We hire out small handling stations to packers and assemblers. Each station has several short linear actuators that lift, clamp, stop and push work. Hirers run them hard, set the air too high and knock the tools, and our fitters overhaul them between hires. We need a guided, double-acting, short-stroke pneumatic cylinder whose tool cannot turn.

It bolts by an end face to our plates, which have M5 threads on a 25.5 mm square; two screws on a diagonal are enough, and they must be reachable with the tool face in place. Tools have two M4 screws 20 mm apart and may stand at any fixed angle about the axis. Air comes from the station's valve and adjustable exhaust throttles through M5 x 0.8 fittings, both on one side. Our magnetic switches clip into a T-channel with a 12.2 mm mouth, 13.8 mm wide and 2.3 mm high at the floor, 5.8 mm deep overall. We need it on at least two sides.

Fitters must be able to change every seal with hand tools. The halls are dusty and unheated, and some stations stand beside heat sealers.

| Need | Target or limit |
|---|---|
| Stroke | 40 mm |
| Outward force at 6 bar | at least 150 N |
| Load lifted at 6 bar, on the axis or on the station's guide | 9.5 kg |
| Highest pressure | 10 bar |
| Speed | 500 mm/s with 0.7 kg; 140 mm/s with 9.5 kg |
| Side force at the tool face, any position | 15 N |
| Moment about the axis | 0.2 N m, turning at most 1° each way |
| Duty | 20 double strokes a minute |
| Section across the axis | at most 40 x 45 mm |
| Length to the tool face, retracted | at most 100 mm |
| Mass | at most 300 g |
| Temperature | -10 to +60 °C |
| Volume | 2,000 a year |

**Design reasoning**

**How much bore fits between the screws**

The load weighs 9.5 x 9.81 = 93 N, but the outward force of 150 N sets the bore. At 6 bar a 16 mm bore gives 121 N, which is too little. A 20 mm bore gives 314 mm² x 0.6 MPa = 188 N. A 25 mm bore would be stronger still, but the mounting screws stand 18 mm from the axis, and 9 mm counterbores for their heads reach in to 13.5 mm. A retaining groove 2 mm wider than that bore would also reach 13.5 mm and leave no wall. So I take 20 mm. At 10 bar it pushes with 314 N, and with a 10 mm rod it pulls with 236 N.

**Keeping the tool from turning**

A hexagonal rod would need a shaped seal, and it would take the 0.2 N m on a lever of about 5 mm, which is 40 N on its edges. A rail beside the barrel would widen the section and cover a side that can carry switches. The body already needs holes on a 25.5 mm square, and only two of them need screws. So I put guide rods in the other two, on one diagonal and 36.06 mm apart. The moment becomes a couple of 200 / 36.06 = 5.5 N on each rod.

A yoke along that diagonal ties the guide rods to the piston rod and carries the tool. It is 15 mm wide, so the heads of the mounting screws on the other diagonal stay 6 mm clear of it. Its clipped corners stay within the body's sides.

The guide rods are 4.95 mm in 5 mm bushes 15.4 mm long. At full stroke the yoke is 44.8 mm above the bushes. Even if both rods could tilt freely, the play would move them 0.05 / 15.4 x 52.5 = 0.17 mm at the yoke. Bending adds about 0.04 mm. At 18 mm from the axis that is 0.7° each way.

**One section for barrel, guides and switches**

A tube with tie rods would need separate guides and switch rails. A milled block would need undercut channels and 5.8 mm holes 78 mm deep. At 2,000 a year I use about 160 m of profile, enough to justify an extrusion die. The section in 6063-T6 therefore carries three channels, the holes and a rough bore. Sawing, end machining, boring, honing and anodising follow. The wall between barrel and channel is 2.2 mm, and 1.7 mm at the cover seats, where 10 bar stresses it to about 1 x 10.5 / 1.7 = 6.2 MPa.

The section also has a second pair of holes, 20 mm apart and 15 mm from the axis toward the ports. One of them runs into the near guide's hole, so that bush has no full seat to press into. I bond both bushes with retaining compound in 0.06 mm of play. The smaller bond, 230 mm² at 5 MPa, holds 1.1 kN.

**Closing the ends in little length**

Cover screws would compete with the guides and mounting holes for the corners. Each cover instead sits on a shoulder in a 21 mm seat, under a snap ring without eyes. A notch at the bore's edge lets a pick under the ring's end.

The front head is brass, because its bore is the rod's bearing. The rear cap is anodised aluminium with a pocket for the piston nut. Both are turned. Cap and buffer take 10 mm, the piston 15, the stroke 40, and head and buffer 13, which makes a 78 mm body. The 4.5 mm gap for a spanner and the 8 mm yoke bring the tool face to 90.5 mm.

**Side load at full stroke**

The tool face is then 60.5 mm beyond the middle of the head's bearing, and the piston's wear ring is only 13.7 mm behind it. If the piston rod has to carry the 15 N alone, that puts 66 N on the wear ring and 81 N on the bearing. Over 20 x 2.5 mm and 10 x 6.3 mm, both see 1.3 MPa.

Twenty double strokes a minute is a mean speed of 0.027 m/s, so pressure times speed averages 0.035 MPa m/s. That suits greased acetal and brass. The acetal ring is slit, so that it can grow when warm without gripping the barrel.

The rod is 303 stainless, ground to 9.96 mm. An M5 thread in its end leaves 1.5 mm of wall behind each of the 8 mm flats. The guide rods can tilt less in their bushes, so they meet the side force first. With the moment added, one of them carries up to 15 / 2 + 5.5 = 13 N; at the bush's mouth that is 13 x 52.8 / 11.9 = 58 MPa. The bush's ends see about 13 / (5 x 15.4) x (1 + 6 x 60.5 / 15.4) = 4.15 MPa.

**Stopping the load**

At 500 mm/s, 0.7 kg and about 85 g of moving parts carry 0.10 J. At 140 mm/s, 9.5 kg carries 0.09 J. Adjustable air cushions would lengthen both ends, and only 9.5 mm of length is left. I use moulded NBR buffers of 90 Shore A that stand 1.6 mm over the lips that hold them. Slots between their pads let air reach the whole piston face.

With full thrust and payload behind the blow at 10 bar, I estimate a peak of 1.3 kN, still to be tested. On the snap ring's 29 mm² of groove wall that is 45 MPa. The piston's 1.4 mm land bends under 1.3 kN x 1.1 mm. Its section modulus is π x 14 x 1.4² / 6 = 14.4 mm³, so it sees about 100 MPa. The groove's corner is drawn sharp, which raises that at every blow. It needs a radius, and its fatigue strength is to be worked out before release.

**Air and sensing**

Each port leads through a 2 mm passage into the space beside the rear buffer or the head's neck, inboard of the cover's O-ring, so in service the piston seals never cross its edge. At the front, the head's rim leaves about 2.4 mm² of the passage open. Extending at 500 mm/s pushes out 236 mm² x 500 mm/s = 118 cm³/s. Sonic flow through that opening, at about 200 m/s and a coefficient of 0.7, passes some 340 cm³/s.

A bought magnet ring, trapped between two turned piston halves, works the switches. The cylinder has no cable of its own, and its only hoses are the station's two and, for lifting, a pilot line from one to the check valve on the other.

**Assembly and overhaul**

The bushes are bonded first and cure on a two-pin gauge. The cap goes in from the rear. The piston is built on the rod, its nut is tightened to 3 N m, and it enters from the front, followed by the head. The yoke brings the guide rods. A pocket in it holds the piston rod by its flats, so that a thin 8 mm spanner goes on across the yoke while the centre screw is tightened. The guide screws are tightened last, after the bushes have aligned the rods.

Before an overhaul, a lifted load is propped and the station's air is vented. A check valve still keeps air in the cylinder, even with no load on it, so its hand vent is always opened next. Then the yoke comes off with a hex key and the thin spanner, the snap rings with a pick and the piston nut with a 10 mm spanner. Every seal is then within reach.

**Check against the brief**

- Stroke: met, 40 mm between unloaded buffers. At 6 bar the covers settle outward and the buffers give, so I expect about 0.8 mm more.
- Force: 188 N before seal friction; met if friction stays under 38 N, which is to be measured, also in the cold.
- Load: met, 93 N is half the push and less than the 141 N pull. Holding it up when the air is vented takes the check valve, which is to be tested.
- 10 bar: met on wall stress, 6.2 MPa against a yield of at least 170 MPa. The blow on groove and piston land is to be tested, once the land has its radius.
- Speeds: the air passages suffice; buffer life is to be tested.
- Side force: met on bearing pressure, at most 4.2 MPa where brass yields at over 100 MPa, and on bending of the guide rods, 58 MPa against a yield of about 200 MPa; wear is to be tested.
- Knocked tools: not shown. The sideways blow that bends a guide rod for good at full stroke is to be worked out, then tried.
- Turning: met, 0.7° each way at full stroke.
- Duty: met on mean pressure times speed for the wear ring, 0.035 MPa m/s against about 0.1 for dry acetal. The guide bushes' ends see 4.2 x 0.027 = 0.11 MPa m/s, not yet shown to suit greased brass; life is to be tested.
- Section and length: met, 36 x 40 mm and 90.5 mm.
- Mass: met. The body is about 140 g, the slide 85 g, and covers and bushes 30 g. That is 255 g, and I allow 270 g.
- Temperature: NBR (about -30 to +100 °C) and acetal (about -40 to +90 °C) suit the range; the buffers' stiffness at -10 °C is to be tested.
- Mounting, tool and ports: met, with two M5 screws on the free diagonal, two M4 threads and two M5 ports on one face.
- Switches: channels on three sides; the switching signal is to be tested.
- Seal changes: met. The bonded bushes are not a hand-tool job.
- Dust: the piston rod's seal has a wiper, but the guide bushes have none; their wear is to be tested.
- Volume: suits one die and one mould, with lathe and mill for the rest.

The short support at full stroke is the main weakness. Play alone lets the tool face move about 0.2 mm to each side, and the slender guide rods then take the load first, so precise or off-axis loads need the station's guide. There is no brake either: when the air is vented, a raised load sinks if nothing shuts the air in. So I supply each cylinder that lifts with a bought pilot-operated check valve, with M5 threads and a hand vent for the fitters. It goes between the port that lifts the load and that port's throttle, and like the throttle it stands out beyond the section. With 6 bar shut in at the end of the stroke, the load stays up until leaks bring the pressure down to 93 / 314 = 0.30 MPa, or to 93 / 236 = 0.39 MPa where the cylinder lifts by pulling. Before I release the cylinder for lifting, the valve's leakage and its flow at 500 mm/s are to be tested. Which port lifts depends on how the cylinder stands, so the model shows neither the valve nor its pilot line.

design.py (build123d, millimetres) builds the pieces and their assembly, and ends with product, the parts list, where each made piece names the folder of its shop programs. Its other words: bodies: what moves as one, the first standing still; joins: how the copies of a body hold; joints: a tree, each at 0 in the pose drawn; flexible: thin and springy; stops: copies that meet at the end of a range; order: each copy with the way it comes from, and how far; show: about six seconds of the product at work; carries: the load of its use; yearly: how many are made in a year; spec: the ratings, loads, sizes and flows of such a product; drives: what moves each axis; tools: tool points with their payload.

FILE: design.py
"""Guided short-stroke air cylinder: bore 20, stroke 40, double acting, with a magnetic piston."""
import math

from build123d import *


# Ratings
BORE = 20  # H8 and Ra 0.4 when anodised
STROKE = 40
WORKING_BAR = 6
HIGHEST_BAR = 10
PAYLOAD_KG = 9.5
SIDE_LOAD = 15
YOKE_TORQUE = 200

# Threads, edges and fits
M3, M4, M5, M6 = 3, 4, 5, 6
PITCH = {M3: 0.5, M4: 0.7, M5: 0.8, M6: 1}
CLEARANCE_HOLE = {M3: 3.4, M5: 5.5}  # ISO 273 medium
DRILL_ANGLE = 140
EDGE = 0.2  # broken edges and the mouths of threads
LEAD = 0.3  # lead-in of bores and spigots
SEAL_ANGLE = 30  # lead-in where a seal passes
SEAL_SLOPE = math.tan(math.radians(SEAL_ANGLE))
RUNNING_PLAY = 0.04  # the rod in the head, and its spigot in the piston
SLIP_PLAY = 0.05  # the wear ring on its hub
BOND_PLAY = 0.06  # retaining compound fills it, between the bushes and their bare seats
COAT_ROOM = 0.03  # barrel and cover seats are cut so much over size, and anodising takes 0.02 back
END_PLAY = 0.1  # magnet and wear ring lie free of the nut's force

# Body: the extruded profile
BODY_W = 36
DEAD_L = 38  # the two covers and the piston
BODY_L = DEAD_L + STROKE
BARREL_D = BORE + COAT_ROOM
CORNER_D = 47.5  # the circle that crowns all four corners
SHOULDER_Y = 20.5
PORT_FACE_Y = 22
BAND_W = 15.8
PROFILE_R = 0.4
CORNER_R = 2
CHANNEL_MOUTH = 12.2  # T-channels for the switches: left, right and back
CHANNEL_W = 13.8
CHANNEL_LIP = 14.5
CHANNEL_FLOOR = 12.2
CHANNEL_R = 1.2
CHANNEL_LIP_R = 0.3
CHANNEL_ANGLES = (0, 90, 180)

# Body: mounting holes for ISO 4762 M5 screws
HOLE_PITCH = 25.5
SECOND_PITCH = 20
SECOND_Y = 15
HOLE_D = 5.8
HOLE_WAIST = 5.2  # where two holes run into each other
COUNTERBORE_D = 9
COUNTERBORE_DEPTH = 5.7  # the same in the rear face
CORNER_HOLES = [(x * HOLE_PITCH / 2, y * HOLE_PITCH / 2) for x, y in ((-1, -1), (-1, 1), (1, 1), (1, -1))]
SECOND_HOLES = [(x * SECOND_PITCH / 2, -SECOND_Y) for x in (1, -1)]
GUIDES = [(x, y) for x, y in CORNER_HOLES if x == y]
WAISTS = [(x * (HOLE_PITCH + SECOND_PITCH) / 4, -(HOLE_PITCH / 2 + SECOND_Y) / 2) for x in (1, -1)]

# Body: a cover seat at each end, depths from the end face
SEAT = 21  # H8 when anodised
SEAT_D = SEAT + COAT_ROOM
SEAT_DEPTH = 6.2  # a cone follows, as the cover's shoulder and the piston's lead-in
SEAT_CONE = (SEAT - BORE) / 2 / SEAL_SLOPE
SEAT_MOUTH = 0.4
RING_GROOVE_D = 22  # groove for a bore snap ring SB 21
RING_GROOVE_W = 1.2  # within 1.1 H13; its inner edge has a lead-in for the O-ring
COVER_DEPTH = 2.8  # the cover's face under the ring
NOTCH_D = 4  # lets a pick under the end of the snap ring; the same in the rear face
NOTCH_Y = 11.4

# Body: ports M5 x 0.8
PORT_FROM_END = 8
PORT_Z = (PORT_FROM_END, BODY_L - PORT_FROM_END)
PORT_THREAD = 6
PORT_DRILLED = 8.5
PORT_DRILL_ANGLE = 180  # a flat floor, for the passage's drill to start on
PASSAGE_D = 2
PASSAGE_OFFSET = 0.8  # inboard of the port's axis, clear of the cover's seat
PASSAGE_Z = (PORT_Z[0] + PASSAGE_OFFSET, PORT_Z[1] - PASSAGE_OFFSET)

# Snap ring SB 21
RING_T = 1
RING_W = 1.75
RING_GAP = 30  # degrees
RING_TURN = -70  # one end lies at the notch

# Front head and rear cap: z = 0 is the face under the ring, +z points to the piston
COLLAR_D = 16.4
COLLAR_H = 2.2
COLLAR_CHAMFER = 0.6
COLLAR_ROOT_R = 0.5
COVER_PLAY = 0.1
COVER_D = SEAT - COVER_PLAY
COVER_ORING = (18, 1.5)  # bore and cord
ORING_LAND = 1.2
ORING_GROOVE_D = 18.6  # squeezes the cord by a fifth
ORING_GROOVE_W = 2
FLANGE_H = 4.2
FLANGE_END_D = SEAT_D - 2 * (COVER_DEPTH + FLANGE_H - SEAT_DEPTH) * SEAL_SLOPE
FLANGE_CONE = (COVER_D - FLANGE_END_D) / 2 / SEAL_SLOPE
NECK_D = 18  # the head's neck and both buffers; air passes round them from the port to the piston
NECK_H = 3  # lengthens the head's rod bearing; the cap has no neck
NECK_RIM_D = 19.6  # backs the front buffer as it spreads; air passes between the rim and the barrel
NECK_RIM_H = 0.8
LIP_D = 14.4  # keeps the buffer by its foot
LIP_H = 0.4
NUT_ROOM_D = 12  # clears the corners of the piston nut
NUT_ROOM_DEPTH = 6.3  # clears the rod's end over the buffer's whole travel

# Rod seal with wiper, 10 x 14, and its groove in the head
WIPER_HOLE_D = 12
WIPER_HOLE_L = 1
ROD_SEAL_D = 14
ROD_SEAL_H = 2.8
ROD_GROOVE_W = 3.2
WIPER_H = 1.3
SEAL_LIP = 0.6  # thickness of a sealing lip
SEAL_FLARE = 0.25  # a free lip stands so far beyond the face that it seals
SEAL_RELIEF = 0.15  # the heel's clearance to the running face

# Buffers, 90 Shore A: a ring with spaced pads, so that air reaches the whole piston face.
# Each stands 1.6 over its cover's lip. A blow of 0.1 J, with the full thrust and the payload's weight behind it,
# presses it in by about 0.85 at 6 bar and 1.0 at 10 bar, with 1.0 and 1.3 kN.
BUFFER_H = 3
BUFFER_BORE = 13.6  # its foot, under the lip
BUFFER_FOOT = 1
PAD_H = 0.8
PAD_GAP = 1.2
PADS = 6
CAP_H = FLANGE_H + BUFFER_FOOT + LIP_H
HEAD_H = CAP_H + NECK_H

# Piston: two halves, each with a lip seal, trap the wear ring and the magnet
PISTON_D = 19.6  # only the wear ring and the seals touch the bore
PISTON_HOLE = 6.5  # H7
PISTON_LAND = 1.4  # takes the buffer's blow
HEEL_LAND = 0.8  # behind the seal
PISTON_GROOVE_D = 14
PISTON_GROOVE_W = 2.8
PISTON_SEAL_H = 2.6
HALF_H = PISTON_LAND + PISTON_GROOVE_W + HEEL_LAND
WEAR_RING_PLAY = 0.06
WEAR_RING_D = BORE - WEAR_RING_PLAY
WEAR_RING_BORE = 16
WEAR_RING_H = 2.8
WEAR_RING_SLIT = 2  # the ring grows into it when warm
MAGNET_D, MAGNET_BORE, MAGNET_H = 19, 12, 2
MAGNET_PLAY = 0.2
REAR_HUB_D = WEAR_RING_BORE - SLIP_PLAY
FRONT_HUB_D = MAGNET_BORE - MAGNET_PLAY
REAR_HALF_H = HALF_H + WEAR_RING_H + END_PLAY
FRONT_HALF_H = HALF_H + MAGNET_H + END_PLAY
PISTON_H = REAR_HALF_H + FRONT_HALF_H
ROD_ORING = (6.5, 1)  # bore and cord; it lies on the spigot between the halves
ROD_GLAND = 1.4  # a countersink that presses the ring on the spigot and on both halves
NUT_FLATS, NUT_H, NUT_BEVEL = 10, 5.2, 30  # ISO 4032 M6

# Yoke: z = 0 is its underside, x runs along it
YOKE_L, YOKE_W, YOKE_T = 47, 15, 8
YOKE_ANGLE = 45
YOKE_CLIP = (YOKE_L + YOKE_W) / 2 - BODY_W / 2 / math.cos(math.radians(YOKE_ANGLE))  # flush with the body's sides
YOKE_R = 0.5
YOKE_GAP = 4.5
GUIDE_PITCH = HOLE_PITCH / math.cos(math.radians(YOKE_ANGLE))
TOOL_PITCH = 20  # two M4 threads for the user's tool
CENTRE_SINK_D, CENTRE_SINK_DEPTH = 11, 4.7
GUIDE_SINK_D, GUIDE_SINK_DEPTH = 6.5, 4
PILOT_DEPTH = 1  # pockets that locate the three rods
PILOT_PLAY = 0.2  # lets the bushes align the rods
PILOT_R = 2.5  # the middle pocket takes the rod by its flats, so that a spanner goes on across the yoke

# Piston rod: z = 0 is its shoulder
ROD = 10
ROD_D = ROD - RUNNING_PLAY
ROD_FLATS, ROD_FLATS_L = 8, 4.5
ROD_END_D = 9.4  # the flats' edges pass inside the seal's free lip, and a cone behind them opens it
ROD_CONE = (ROD_D - ROD_END_D) / 2 / SEAL_SLOPE
ROD_ANGLE = YOKE_ANGLE + 90
ROD_THREAD, ROD_DRILLED = 10, 12.5  # M5
SPIGOT_D = PISTON_HOLE - RUNNING_PLAY
SPIGOT_PLAIN = 12.5  # centres both piston halves
SPIGOT_L = 21
SPIGOT_THREAD = 7  # M6, with its run-out inside the piston
SPIGOT_CHAMFER = 0.7
SPIGOT_CONE = (SPIGOT_D - M6) / 2 / SEAL_SLOPE

# Guide rods and their bushes. The near seat is open to the second mounting hole, so collar and shank are both bonded.
GUIDE = 5
GUIDE_PLAY = 0.05
GUIDE_D = GUIDE - GUIDE_PLAY
GUIDE_L = 63  # 17.5 stay in the body at full stroke
GUIDE_THREAD, GUIDE_DRILLED = 7, 8.5  # M3
GUIDE_NOSE = 0.5
BUSH_COLLAR_D = COUNTERBORE_D - BOND_PLAY
BUSH_COLLAR_H = 5.4
BUSH_CHAMFER = 0.5
BUSH_SEAT_D = 7
BUSH_SHANK_D = BUSH_SEAT_D - BOND_PLAY
BUSH_SHANK_L = 10
BUSH_SEAT_DEPTH = 10.5  # under the counterbore's floor

# Screws: thread, length, head diameter, head height, key, socket depth, chamfer of the socket
CENTRE_SCREW = (M5, 10, 8.5, 3.5, 3, 2.3, 0.1)  # DIN 7984
GUIDE_SCREW = (M3, 8, 5.5, 3, 2.5, 1.65, 0.3)  # ISO 4762

# Heights over the rear face, retracted
CAP_Z = COVER_DEPTH
HEAD_Z = BODY_L - COVER_DEPTH
REAR_BUFFER_Z = CAP_Z + FLANGE_H
FRONT_BUFFER_Z = HEAD_Z - FLANGE_H - NECK_H
PISTON_Z = REAR_BUFFER_Z + BUFFER_H
ROD_Z = PISTON_Z + PISTON_H
BUSH_Z = BODY_L - COUNTERBORE_DEPTH
YOKE_Z = BODY_L + YOKE_GAP
TOOL_Z = YOKE_Z + YOKE_T
ROD_L = YOKE_Z + PILOT_DEPTH - ROD_Z
ROD_ORING_Z = PISTON_Z + REAR_HALF_H + ROD_GLAND * (1 - math.sqrt(0.5))
ORING_OFFSET = ORING_LAND + ORING_GROOVE_W / 2

ON_BASE = (Align.CENTER, Align.CENTER, Align.MIN)
UNDER_TOP = (Align.CENTER, Align.CENTER, Align.MAX)


def rims(builder, *circles):
    """The round edges of a piece that have one of these (diameter, z)."""
    return [edge for edge in builder.edges().filter_by(GeomType.CIRCLE)
            if any(abs(2 * edge.radius - d) < 1e-3 and abs(edge.arc_center.Z - z) < 1e-3 for d, z in circles)]


def annulus(outer, inner, z=0):
    """A ring-shaped sketch at height z."""
    with BuildSketch(Plane.XY.offset(z)) as ring:
        Circle(outer / 2)
        Circle(inner / 2, mode=Mode.SUBTRACT)
    return ring.sketch


def half_section(*corners):
    """A sketch to revolve about z, through corners given as (diameter, z)."""
    with BuildSketch(Plane.XZ) as section:
        with BuildLine():
            Polyline([(d / 2, z) for d, z in corners], close=True)
        make_face()
    return section.sketch


def tapped_hole(thread, tapped, drilled, angle=DRILL_ANGLE):
    """The room of a blind tapped hole, from z = 0 downward, with its countersink and drill point."""
    core = thread - PITCH[thread]
    point = core / 2 / math.tan(math.radians(angle / 2))
    with BuildPart() as hole:
        revolve(half_section((0, 0), (thread + 2 * EDGE, 0), (thread, -EDGE), (thread, -tapped), (core, -tapped),
                             (core, -drilled), (0, -drilled - point)), Axis.Z)
    return hole.part


def body_profile(bore=BARREL_D):
    """The section of the extrusion."""
    with BuildSketch() as channel:
        with Locations((CHANNEL_FLOOR, 0)):
            Rectangle(CHANNEL_LIP - CHANNEL_FLOOR, CHANNEL_W, align=(Align.MIN, Align.CENTER))
            Rectangle(BODY_W / 2, CHANNEL_MOUTH, align=(Align.MIN, Align.CENTER))
        fillet(channel.vertices().group_by(Axis.X)[1], CHANNEL_LIP_R)
        fillet(channel.vertices().group_by(Axis.X)[0], CHANNEL_R)
    with BuildSketch() as profile:
        with Locations((0, BODY_W / 2)):
            Rectangle(BODY_W, BODY_W / 2 + SHOULDER_Y, align=(Align.CENTER, Align.MAX))
        Rectangle(BAND_W, PORT_FACE_Y, align=(Align.CENTER, Align.MAX))
        for angle in CHANNEL_ANGLES:
            add(channel.sketch, rotation=angle, mode=Mode.SUBTRACT)
        fillet([v for v in profile.vertices() if max(abs(v.X), abs(v.Y)) > BODY_W / 2 - 1e-3], PROFILE_R)
        Circle(CORNER_D / 2, mode=Mode.INTERSECT)
        fillet([v for v in profile.vertices() if math.hypot(v.X, v.Y) > CORNER_D / 2 - 1e-3], CORNER_R)
        Circle(bore / 2, mode=Mode.SUBTRACT)
        with Locations(CORNER_HOLES + SECOND_HOLES):
            Circle(HOLE_D / 2, mode=Mode.SUBTRACT)
        with Locations(WAISTS):
            Circle(HOLE_WAIST / 2, mode=Mode.SUBTRACT)
    return profile.sketch


def make_body():
    with BuildPart() as end_work:  # what is cut from each end
        revolve(half_section((0, 0), (SEAT_D + 2 * SEAT_MOUTH, 0), (SEAT_D, SEAT_MOUTH / SEAL_SLOPE), (SEAT_D, SEAT_DEPTH),
                             (BARREL_D, SEAT_DEPTH + SEAT_CONE), (0, SEAT_DEPTH + SEAT_CONE)), Axis.Z)
        with Locations((0, 0, COVER_DEPTH)):
            Cylinder(RING_GROOVE_D / 2, RING_GROOVE_W, align=UNDER_TOP)
            Cone(SEAT_D / 2 + LEAD, SEAT_D / 2, LEAD / SEAL_SLOPE, align=ON_BASE)
        with Locations((0, -NOTCH_Y)):
            Cylinder(NOTCH_D / 2, COVER_DEPTH, align=ON_BASE)
        with Locations(CORNER_HOLES + SECOND_HOLES):
            Cylinder(COUNTERBORE_D / 2, COUNTERBORE_DEPTH, align=ON_BASE)
            Cone(COUNTERBORE_D / 2 + EDGE, COUNTERBORE_D / 2, EDGE, align=ON_BASE)
    with BuildPart() as body:
        extrude(body_profile(), BODY_L)
        add(end_work.part, mode=Mode.SUBTRACT)
        mirror(end_work.part, Plane.XY.offset(BODY_L / 2), mode=Mode.SUBTRACT)
        with Locations([(x, y, BUSH_Z) for x, y in GUIDES]):
            Cylinder(BUSH_SEAT_D / 2, BUSH_SEAT_DEPTH, align=UNDER_TOP, mode=Mode.SUBTRACT)
            Cone(BUSH_SEAT_D / 2, BUSH_SEAT_D / 2 + LEAD, LEAD, align=UNDER_TOP, mode=Mode.SUBTRACT)
        with Locations([Plane((0, -PORT_FACE_Y, z), z_dir=(0, -1, 0)) for z in PORT_Z]):
            add(tapped_hole(M5, PORT_THREAD, PORT_DRILLED, PORT_DRILL_ANGLE), mode=Mode.SUBTRACT)
        with Locations([Plane((0, -PORT_FACE_Y, z), z_dir=(0, -1, 0)) for z in PASSAGE_Z]):
            Cylinder(PASSAGE_D / 2, PORT_FACE_Y, align=UNDER_TOP, mode=Mode.SUBTRACT)
    return body.part


def cover_blank(height):
    """The outside that head and cap share: collar, flange with O-ring groove, and the buffer's boss and lip."""
    with BuildPart() as cover:
        revolve(half_section((0, -COLLAR_H), (COLLAR_D, -COLLAR_H), (COLLAR_D, 0), (COVER_D, 0),
                             (COVER_D, FLANGE_H - FLANGE_CONE), (FLANGE_END_D, FLANGE_H), (BUFFER_BORE, FLANGE_H),
                             (BUFFER_BORE, height - LIP_H), (LIP_D, height - LIP_H), (LIP_D, height), (0, height)), Axis.Z)
        extrude(annulus(SEAT_D, ORING_GROOVE_D, ORING_LAND), ORING_GROOVE_W, mode=Mode.SUBTRACT)
        fillet(rims(cover, (COLLAR_D, 0)), COLLAR_ROOT_R)
        chamfer(rims(cover, (COLLAR_D, -COLLAR_H)), COLLAR_CHAMFER)
        chamfer(rims(cover, (LIP_D, height)), EDGE)
    return cover.part


def make_front_head():
    with BuildPart() as head:
        add(cover_blank(HEAD_H))
        with Locations((0, 0, FLANGE_H)):
            Cylinder(NECK_D / 2, NECK_H, align=ON_BASE)
        with Locations((0, 0, FLANGE_H + NECK_H)):
            Cylinder(NECK_RIM_D / 2, NECK_RIM_H, align=UNDER_TOP)
        Hole(ROD / 2)  # the rod's plain bearing
        with Locations((0, 0, -COLLAR_H)):
            Cylinder(WIPER_HOLE_D / 2, WIPER_HOLE_L, align=ON_BASE, mode=Mode.SUBTRACT)
        with Locations((0, 0, WIPER_HOLE_L - COLLAR_H)):
            Cylinder(ROD_SEAL_D / 2, ROD_GROOVE_W, align=ON_BASE, mode=Mode.SUBTRACT)
        chamfer(rims(head, (ROD, HEAD_H)), LEAD)
        chamfer(rims(head, (WIPER_HOLE_D, -COLLAR_H)), EDGE)
    return head.part


def make_rear_cap():
    with BuildPart() as cap:
        add(cover_blank(CAP_H))
        with Locations((0, 0, CAP_H)):
            Hole(NUT_ROOM_D / 2, NUT_ROOM_DEPTH)
        chamfer(rims(cap, (NUT_ROOM_D, CAP_H)), LEAD)
    return cap.part


def piston_blank(hub_d, height):
    """A piston half: z = 0 is the face toward its chamber, then the seal groove and the hub."""
    with BuildPart() as half:
        Cylinder(PISTON_D / 2, HALF_H, align=ON_BASE)
        Cylinder(hub_d / 2, height, align=ON_BASE)
        extrude(annulus(BORE, PISTON_GROOVE_D, PISTON_LAND), PISTON_GROOVE_W, mode=Mode.SUBTRACT)
        Hole(PISTON_HOLE / 2)
        chamfer(rims(half, (PISTON_D, 0), (hub_d, height), (PISTON_HOLE, 0)), LEAD)
    return half.part


def make_front_piston_half():
    with BuildPart() as half:
        add(piston_blank(FRONT_HUB_D, FRONT_HALF_H))
        chamfer(rims(half, (PISTON_HOLE, FRONT_HALF_H)), ROD_GLAND)
    return half.part


def make_rear_piston_half():
    with BuildPart() as half:
        add(piston_blank(REAR_HUB_D, REAR_HALF_H))
        chamfer(rims(half, (PISTON_HOLE, REAR_HALF_H)), EDGE)
    return half.part


def make_wear_ring():
    with BuildPart() as ring:
        extrude(annulus(WEAR_RING_D, WEAR_RING_BORE), WEAR_RING_H)
        chamfer(rims(ring, (WEAR_RING_D, 0), (WEAR_RING_BORE, 0)), LEAD)
        Box(BORE, WEAR_RING_SLIT, WEAR_RING_H, align=(Align.MIN, Align.CENTER, Align.MIN), mode=Mode.SUBTRACT)
    return ring.part


def make_buffer():
    with BuildPart() as buffer:
        extrude(annulus(NECK_D, BUFFER_BORE), BUFFER_H)
        with Locations((0, 0, BUFFER_H)):
            Hole(LIP_D / 2, BUFFER_H - BUFFER_FOOT)
        with BuildSketch(Plane.XY.offset(BUFFER_H)):
            with PolarLocations(LIP_D / 2, PADS):
                Rectangle(NECK_D - BUFFER_BORE, PAD_GAP)
        extrude(amount=-PAD_H, mode=Mode.SUBTRACT)
    return buffer.part


def make_piston_rod():
    with BuildPart() as rod:
        revolve(half_section((0, -SPIGOT_L), (M6, -SPIGOT_L), (M6, -SPIGOT_PLAIN),
                             (SPIGOT_D, SPIGOT_CONE - SPIGOT_PLAIN), (SPIGOT_D, 0), (ROD_D, 0),
                             (ROD_D, ROD_L - ROD_FLATS_L - ROD_CONE), (ROD_END_D, ROD_L - ROD_FLATS_L),
                             (ROD_END_D, ROD_L), (0, ROD_L)), Axis.Z)
        chamfer(rims(rod, (ROD_END_D, ROD_L)), LEAD)
        chamfer(rims(rod, (M6, -SPIGOT_L)), SPIGOT_CHAMFER)
        chamfer(rims(rod, (ROD_D, 0)), EDGE)
        with BuildSketch(Plane.XY.offset(ROD_L)):
            Rectangle(ROD, 2 * ROD)
            Rectangle(ROD, ROD_FLATS, mode=Mode.SUBTRACT)
        extrude(amount=-ROD_FLATS_L, mode=Mode.SUBTRACT)
        with Locations((0, 0, ROD_L)):
            add(tapped_hole(M5, ROD_THREAD, ROD_DRILLED), mode=Mode.SUBTRACT)
    return rod.part


def make_guide_rod():
    with BuildPart() as rod:
        Cylinder(GUIDE_D / 2, GUIDE_L, align=ON_BASE)
        chamfer(rims(rod, (GUIDE_D, 0)), GUIDE_NOSE)
        chamfer(rims(rod, (GUIDE_D, GUIDE_L)), EDGE)
        with Locations((0, 0, GUIDE_L)):
            add(tapped_hole(M3, GUIDE_THREAD, GUIDE_DRILLED), mode=Mode.SUBTRACT)
    return rod.part


def make_guide_bush():
    with BuildPart() as bush:
        Cylinder(BUSH_COLLAR_D / 2, BUSH_COLLAR_H, align=ON_BASE)
        Cylinder(BUSH_SHANK_D / 2, BUSH_SHANK_L, align=UNDER_TOP)
        Hole(GUIDE / 2)
        chamfer(rims(bush, (BUSH_COLLAR_D, BUSH_COLLAR_H)), BUSH_CHAMFER)
        chamfer(rims(bush, (GUIDE, BUSH_COLLAR_H), (BUSH_COLLAR_D, 0), (BUSH_SHANK_D, -BUSH_SHANK_L)), LEAD)
        chamfer(rims(bush, (GUIDE, -BUSH_SHANK_L)), EDGE)
    return bush.part


def make_yoke():
    with BuildPart() as yoke:
        with BuildSketch() as outline:
            Rectangle(YOKE_L, YOKE_W)
            chamfer(outline.vertices(), YOKE_CLIP)
            fillet(outline.vertices(), YOKE_R)
        extrude(amount=YOKE_T)
        chamfer(yoke.edges().filter_by(Plane.XY), EDGE)
        with Locations((0, 0, YOKE_T)):
            CounterBoreHole(CLEARANCE_HOLE[M5] / 2, CENTRE_SINK_D / 2, CENTRE_SINK_DEPTH)
            with GridLocations(GUIDE_PITCH, 0, 2, 1):
                CounterBoreHole(CLEARANCE_HOLE[M3] / 2, GUIDE_SINK_D / 2, GUIDE_SINK_DEPTH)
            with GridLocations(TOOL_PITCH, 0, 2, 1):
                Hole(M4 / 2)
        chamfer(rims(yoke, (CENTRE_SINK_D, YOKE_T), (GUIDE_SINK_D, YOKE_T), (M4, YOKE_T)), EDGE)
        with BuildSketch():
            RectangleRounded(ROD_FLATS + PILOT_PLAY, ROD_END_D + PILOT_PLAY, PILOT_R)
        extrude(amount=PILOT_DEPTH, mode=Mode.SUBTRACT)
        underside = yoke.faces().sort_by(Axis.Z)[0]
        chamfer(underside.inner_wires().sort_by(SortBy.LENGTH)[-1].edges(), LEAD)
        with GridLocations(GUIDE_PITCH, 0, 2, 1):
            Cylinder((GUIDE + PILOT_PLAY) / 2, PILOT_DEPTH, align=ON_BASE, mode=Mode.SUBTRACT)
        chamfer(rims(yoke, (GUIDE + PILOT_PLAY, 0)), LEAD)
    return yoke.part


def make_snap_ring():
    with BuildPart() as ring:
        with BuildSketch(Plane.XZ.rotated((0, 0, RING_GAP / 2))):
            with Locations((RING_GROOVE_D / 2, 0)):
                Rectangle(RING_W, RING_T, align=(Align.MAX, Align.MIN))
        revolve(axis=Axis.Z, revolution_arc=360 - RING_GAP)
    return ring.part


def seal_lips(inner, outer, height):
    """Corners of a U-ring's two free lips, from the outer one to the inner one; its heel is at z = 0."""
    tip_out, tip_in, middle = outer + 2 * SEAL_FLARE, inner - 2 * SEAL_FLARE, (inner + outer) / 2
    return [(tip_out, height - SEAL_LIP), (outer, height), (outer - 2 * SEAL_LIP, height), (middle + SEAL_LIP / 2, height / 2),
            (middle - SEAL_LIP / 2, height / 2), (inner + 2 * SEAL_LIP, height), (inner, height), (tip_in, height - SEAL_LIP)]


def make_piston_seal():
    with BuildPart() as seal:
        revolve(half_section((PISTON_GROOVE_D, 0), (BORE - 2 * SEAL_RELIEF, 0),
                             *seal_lips(PISTON_GROOVE_D, BORE, PISTON_SEAL_H)), Axis.Z)
    return seal.part


def make_rod_seal():
    with BuildPart() as seal:
        revolve(half_section((ROD + 2 * SEAL_RELIEF, 0), (ROD - SEAL_FLARE, -WIPER_H), (ROD + 2 * SEAL_LIP, -WIPER_H),
                             (WIPER_HOLE_D, EDGE - WIPER_HOLE_L), (WIPER_HOLE_D, 0), (ROD_SEAL_D, 0),
                             *seal_lips(ROD, ROD_SEAL_D, ROD_SEAL_H)), Axis.Z)
    return seal.part


def make_o_ring(bore, cord):
    with BuildPart() as ring:
        Torus((bore + cord) / 2, cord / 2)
    return ring.part


def make_magnet():
    with BuildPart() as magnet:
        extrude(annulus(MAGNET_D, MAGNET_BORE), MAGNET_H)
    return magnet.part


def make_piston_nut():
    with BuildPart() as nut:
        with BuildSketch():
            RegularPolygon(NUT_FLATS / 2, 6, major_radius=False)
        extrude(amount=NUT_H)
        revolve(half_section((M6, 0), (NUT_FLATS, 0), (NUT_FLATS + NUT_H / math.tan(math.radians(NUT_BEVEL)), NUT_H / 2),
                             (NUT_FLATS, NUT_H), (M6, NUT_H)), Axis.Z, mode=Mode.INTERSECT)
    return nut.part


def make_socket_screw(thread, length, head_d, head_h, key, socket_depth, mouth):
    with BuildPart() as screw:
        Cylinder(head_d / 2, head_h, align=ON_BASE)
        Cylinder(thread / 2, length, align=UNDER_TOP)
        fillet(rims(screw, (head_d, head_h)), thread / 10)
        chamfer(rims(screw, (thread, -length)), thread / 10)
        with BuildSketch(Plane.XY.offset(head_h)):
            RegularPolygon(key / 2, 6, major_radius=False)
        extrude(amount=-socket_depth, mode=Mode.SUBTRACT)
        with Locations((0, 0, head_h)):
            Cone(0, key / 2 + mouth, key / 2 + mouth, align=UNDER_TOP, mode=Mode.SUBTRACT)
    return screw.part


if __name__ == "__main__":
    FLIPPED = (180, 0, 0)
    snap_ring, cover_o_ring, buffer = make_snap_ring(), make_o_ring(*COVER_ORING), make_buffer()
    piston_seal, guide_bush, guide_rod = make_piston_seal(), make_guide_bush(), make_guide_rod()
    guide_screw = make_socket_screw(*GUIDE_SCREW)
    assembly = Compound(children=[
        Location((0, 0, 0)) * make_body(),  # Body-1
        *[Location((x, y, BUSH_Z)) * guide_bush for x, y in GUIDES],  # Guide bush
        Location((0, 0, CAP_Z)) * make_rear_cap(),  # Rear cap-1
        Location((0, 0, CAP_Z + ORING_OFFSET)) * cover_o_ring,  # Cover O-ring-1
        Location((0, 0, REAR_BUFFER_Z)) * buffer,  # Buffer-1
        Location((0, 0, CAP_Z - RING_T), (0, 0, RING_TURN)) * snap_ring,  # Snap ring-1
        Location((0, 0, HEAD_Z), FLIPPED) * make_front_head(),  # Front head-1
        Location((0, 0, HEAD_Z - ORING_OFFSET)) * cover_o_ring,  # Cover O-ring-2
        Location((0, 0, FRONT_BUFFER_Z), FLIPPED) * buffer,  # Buffer-2
        Location((0, 0, HEAD_Z + COLLAR_H - WIPER_HOLE_L), FLIPPED) * make_rod_seal(),  # Rod seal-1
        Location((0, 0, HEAD_Z), (0, 0, RING_TURN)) * snap_ring,  # Snap ring-2
        Location((0, 0, ROD_Z), (0, 0, ROD_ANGLE)) * make_piston_rod(),  # Piston rod-1
        Location((0, 0, ROD_ORING_Z)) * make_o_ring(*ROD_ORING),  # Rod O-ring-1
        Location((0, 0, ROD_Z), FLIPPED) * make_front_piston_half(),  # Front piston half-1
        Location((0, 0, PISTON_Z + REAR_HALF_H)) * make_magnet(),  # Magnet ring-1
        Location((0, 0, PISTON_Z + HALF_H)) * make_wear_ring(),  # Wear ring-1
        Location((0, 0, PISTON_Z)) * make_rear_piston_half(),  # Rear piston half-1
        Location((0, 0, PISTON_Z + PISTON_LAND + PISTON_GROOVE_W), FLIPPED) * piston_seal,  # Piston seal-1
        Location((0, 0, ROD_Z - PISTON_LAND - PISTON_GROOVE_W)) * piston_seal,  # Piston seal-2
        Location((0, 0, PISTON_Z - NUT_H)) * make_piston_nut(),  # Piston nut-1
        *[Location((x, y, YOKE_Z + PILOT_DEPTH - GUIDE_L)) * guide_rod for x, y in GUIDES],  # Guide rod
        Location((0, 0, YOKE_Z), (0, 0, YOKE_ANGLE)) * make_yoke(),  # Yoke-1
        Location((0, 0, TOOL_Z - CENTRE_SINK_DEPTH), (0, 0, YOKE_ANGLE)) * make_socket_screw(*CENTRE_SCREW),  # Centre screw-1
        *[Location((x, y, TOOL_Z - GUIDE_SINK_DEPTH), (0, 0, YOKE_ANGLE)) * guide_screw for x, y in GUIDES],  # Guide screw
    ])

PUSH_PER_BAR = math.pi / 4 * BORE ** 2 / 10  # N; the pull is three quarters of it
ABOVE, BELOW = [0, 0, 1], [0, 0, -1]
ACROSS_YOKE = [math.cos(math.radians(ROD_ANGLE)), math.sin(math.radians(ROD_ANGLE)), 0]
NBR = {"material": "rubber NBR", "finish": "black rubber"}

product = {
    "name": "Guided short-stroke pneumatic cylinder 20 x 40",
    "yearly": 2000,
    "pieces": {
        "Body": {"folder": "body", "material": "aluminium 6063-T6", "finish": "anodised aluminium"},
        "Front head": {"folder": "front_head", "material": "brass C360", "finish": "brass"},
        "Rear cap": {"folder": "rear_cap", "material": "aluminium 6061-T6", "finish": "anodised aluminium"},
        "Guide bush": {"folder": "guide_bush", "material": "brass C360", "finish": "brass"},
        "Buffer": {"folder": "buffer", **NBR},
        "Piston rod": {"folder": "piston_rod", "material": "stainless steel 303", "finish": "stainless steel"},
        "Front piston half": {"folder": "front_piston_half", "material": "aluminium 6061-T6", "finish": "aluminium"},
        "Rear piston half": {"folder": "rear_piston_half", "material": "aluminium 6061-T6", "finish": "aluminium"},
        "Wear ring": {"folder": "wear_ring", "material": "acetal (POM)", "finish": "white plastic"},
        "Guide rod": {"folder": "guide_rod", "material": "stainless steel 303", "finish": "stainless steel"},
        "Yoke": {"folder": "yoke", "material": "aluminium 6061-T6", "finish": "anodised aluminium"},
        "Snap ring": {"bought": "internal retaining ring (circlip without eyes) SB 21 x 1", "material": "spring steel",
                      "finish": "blackened steel", "flexible": True, "grams": 0.8},
        # All seals are drawn free, and so stand into the faces that squeeze them
        "Cover O-ring": {"bought": "ORING 18x1.5", **NBR},
        "Rod O-ring": {"bought": "ORING 6.5x1", **NBR},
        "Rod seal": {"bought": "pneumatic rod lip seal with wiper 10 x 14 x 2.8, NBR 80 Shore A", **NBR, "grams": 0.3},
        "Piston seal": {"bought": "pneumatic piston lip seal (U-ring) 20 x 14 x 2.6, NBR 80 Shore A", **NBR, "grams": 0.4},
        "Magnet ring": {"bought": "ring magnet 19 x 12 x 2, bonded NdFeB, axially magnetised", "material": "magnet",
                        "finish": "dark grey plastic", "grams": 2},
        "Piston nut": {"bought": "ISO4032 M6"},
        "Centre screw": {"bought": "DIN 7984 M5x10 low-head socket screw", "material": "steel", "finish": "zinc steel", "grams": 2.8,
                         "threads": [{"male": True, "d": M5, "pitch": PITCH[M5], "from": [0, 0, 0], "to": [0, 0, -CENTRE_SCREW[1]]}]},
        "Guide screw": {"bought": "ISO4762 M3x8", "finish": "zinc steel"},
    },
    "bodies": {
        "barrel": ["Body-1"],
        "slide": ["Piston rod-1", "Rod O-ring-1", "Front piston half-1", "Magnet ring-1", "Wear ring-1", "Rear piston half-1",
                  "Piston seal-1", "Piston seal-2", "Piston nut-1", "Guide rod-1", "Guide rod-2", "Yoke-1", "Centre screw-1",
                  "Guide screw-1", "Guide screw-2"],
    },
    "joins": [
        # Anaerobic retaining compound: 230 mm2 hold the near bush and 330 mm2 the far one, 1.1 kN and more at 5 MPa
        ["Guide bush-1", "Body-1", "glue"], ["Guide bush-2", "Body-1", "glue"],
        ["Snap ring-1", "Body-1", "snap"], ["Snap ring-2", "Body-1", "snap"],
        ["Buffer-1", "Rear cap-1", "snap"], ["Buffer-2", "Front head-1", "snap"],
        ["Rod seal-1", "Front head-1", "snap"],
        # Medium threadlocker, which a key or spanner undoes; nut and centre screw take 3 N m, guide screws 0.6
        ["Piston nut-1", "Piston rod-1", "glue"], ["Centre screw-1", "Piston rod-1", "glue"],
        ["Guide screw-1", "Guide rod-1", "glue"], ["Guide screw-2", "Guide rod-2", "glue"],
    ],
    "joints": [{"name": "stroke", "type": "slide", "on": "barrel", "moves": "slide", "at": [0, 0, BODY_L], "axis": ABOVE, "range": [0, STROKE]}],
    # At 6 bar the covers move out onto their rings and the buffers give, so the stroke is about 0.8 longer
    "stops": [
        {"joint": "stroke", "at": 0, "between": ["Rear piston half-1", "Buffer-1"]},
        {"joint": "stroke", "at": STROKE, "between": ["Front piston half-1", "Buffer-2"]},
    ],
    # Supply: compressed air from the user's 5/2 valve and two meter-out throttles. The rear port extends, the front port retracts.
    # The cylinder has no electrics; the magnet works switches that the user clips into the channels.
    # The whole piston is the moving part. The forces are the push; the pull is 141 N rated and 236 N peak
    # The throttles are set for 0.1 J at the end of the stroke: 500 mm/s with up to 0.7 kg, 250 with 3 kg, 140 with the full payload
    "drives": [{"joint": "stroke", "by": ["Body-1", "Rear piston half-1"], "rated": round(WORKING_BAR * PUSH_PER_BAR),
                "peak": round(HIGHEST_BAR * PUSH_PER_BAR), "speed": 500, "brake": False}],
    "tools": [{"on": "Yoke-1", "at": [0, 0, TOOL_Z], "payload_kg": PAYLOAD_KG}],
    "order": [
        # Barrel, seals, O-rings, wear ring and the three rods get a film of lithium grease (NLGI 2) as they go in
        {"put": ["Body-1"]},
        {"put": ["Guide bush-1", "Guide bush-2"], "from": ABOVE, "travel": 25},  # they cure on a two-pin gauge, before any grease
        {"group": "cap", "steps": [
            {"put": ["Rear cap-1"]},
            {"put": ["Cover O-ring-1"], "from": ABOVE, "travel": 15},
            {"put": ["Buffer-1"], "from": ABOVE, "travel": 10},
        ]},
        {"put": ["@cap"], "from": BELOW, "travel": 20},
        {"put": ["Snap ring-1"], "from": BELOW, "travel": 10},
        {"group": "front half", "steps": [
            {"put": ["Front piston half-1"]},
            {"put": ["Piston seal-2"], "from": ABOVE, "travel": 10},
            {"put": ["Rod O-ring-1"], "from": BELOW, "travel": 10},
            {"put": ["Magnet ring-1"], "from": BELOW, "travel": 10},
        ]},
        {"group": "rear half", "steps": [
            {"put": ["Rear piston half-1"]},
            {"put": ["Piston seal-1"], "from": BELOW, "travel": 10},
            {"put": ["Wear ring-1"], "from": ABOVE, "travel": 10},
        ]},
        {"group": "piston", "steps": [
            {"put": ["Piston rod-1"]},
            {"put": ["@front half"], "from": BELOW, "travel": 30},
            {"put": ["@rear half"], "from": BELOW, "travel": 20},
            {"put": ["Piston nut-1"], "from": BELOW, "travel": 15},
        ]},
        {"put": ["@piston"], "from": ABOVE, "travel": 80},
        {"group": "head", "steps": [
            {"put": ["Front head-1"]},
            {"put": ["Rod seal-1"], "from": ABOVE, "travel": 10},
            {"put": ["Cover O-ring-2"], "from": BELOW, "travel": 15},
            {"put": ["Buffer-2"], "from": BELOW, "travel": 10},
        ]},
        {"put": ["@head"], "from": ABOVE, "travel": 25},
        {"put": ["Snap ring-2"], "from": ABOVE, "travel": 15},
        # The guide screws are only started here, and tightened last, once the bushes have aligned the rods
        {"group": "yoke", "steps": [
            {"put": ["Yoke-1"]},
            {"put": ["Guide rod-1", "Guide rod-2"], "from": BELOW, "travel": 15},
            {"put": ["Guide screw-1", "Guide screw-2"], "from": ABOVE, "travel": 20},
        ]},
        {"put": ["@yoke"], "from": ABOVE, "travel": 70},  # the piston rod is turned until its flats enter their pocket
        {"put": ["Centre screw-1"], "from": ABOVE, "travel": 20},  # a thin 8 mm spanner holds the rod
    ],
    "show": [
        {"move": {"stroke": STROKE}, "seconds": 1.5},
        {"move": {"stroke": STROKE}, "seconds": 0.5},
        {"move": {"stroke": 0}, "seconds": 1.5},
        {"move": {"stroke": STROKE}, "seconds": 0.8},
        {"move": {"stroke": STROKE}, "seconds": 0.5},
        {"move": {"stroke": 0}, "seconds": 0.8},
    ],
    "carries": [{"on": ["Yoke-1"], "newtons": round(WORKING_BAR * PUSH_PER_BAR)}],
    "spec": {
        "size": [BODY_W, BODY_W / 2 + PORT_FACE_Y, TOOL_Z],
        "grams": 270,
        "mates": [["Body-1", "M5"], ["Body-1", f"holes {HOLE_PITCH}"], ["Yoke-1", "M4"]],
        "loads": [{"in": "Body-1", "bar": HIGHEST_BAR}, {"joint": "stroke", "newtons": round(HIGHEST_BAR * PUSH_PER_BAR)},
                  {"on": "Yoke-1", "newtons": SIDE_LOAD, "way": ACROSS_YOKE, "at": [0, 0, TOOL_Z]},
                  {"on": "Yoke-1", "newtons": round(2 * YOKE_TORQUE / GUIDE_PITCH), "way": ACROSS_YOKE, "at": [*GUIDES[0], TOOL_Z]}],
        "work": [{"drive": "stroke", "by": "fluid", "out": "stroke", "travel": STROKE, "newtons": round(9.81 * PAYLOAD_KG),
                  "rated": round(WORKING_BAR * PUSH_PER_BAR)}],
        # Each port both fills and vents its chamber; "out" is a point in that chamber and no second mouth
        "flows": [
            {"of": "air", "bar": HIGHEST_BAR, "in": [0, 1 - PORT_FACE_Y, PORT_Z[0]], "out": [0, (NECK_D + BORE) / 4, PORT_Z[0]]},
            {"of": "air", "bar": HIGHEST_BAR, "in": [0, 1 - PORT_FACE_Y, PORT_Z[1]], "out": [0, (ROD + BORE) / 4, ROD_Z + STROKE / 2]},
        ],
    },
}
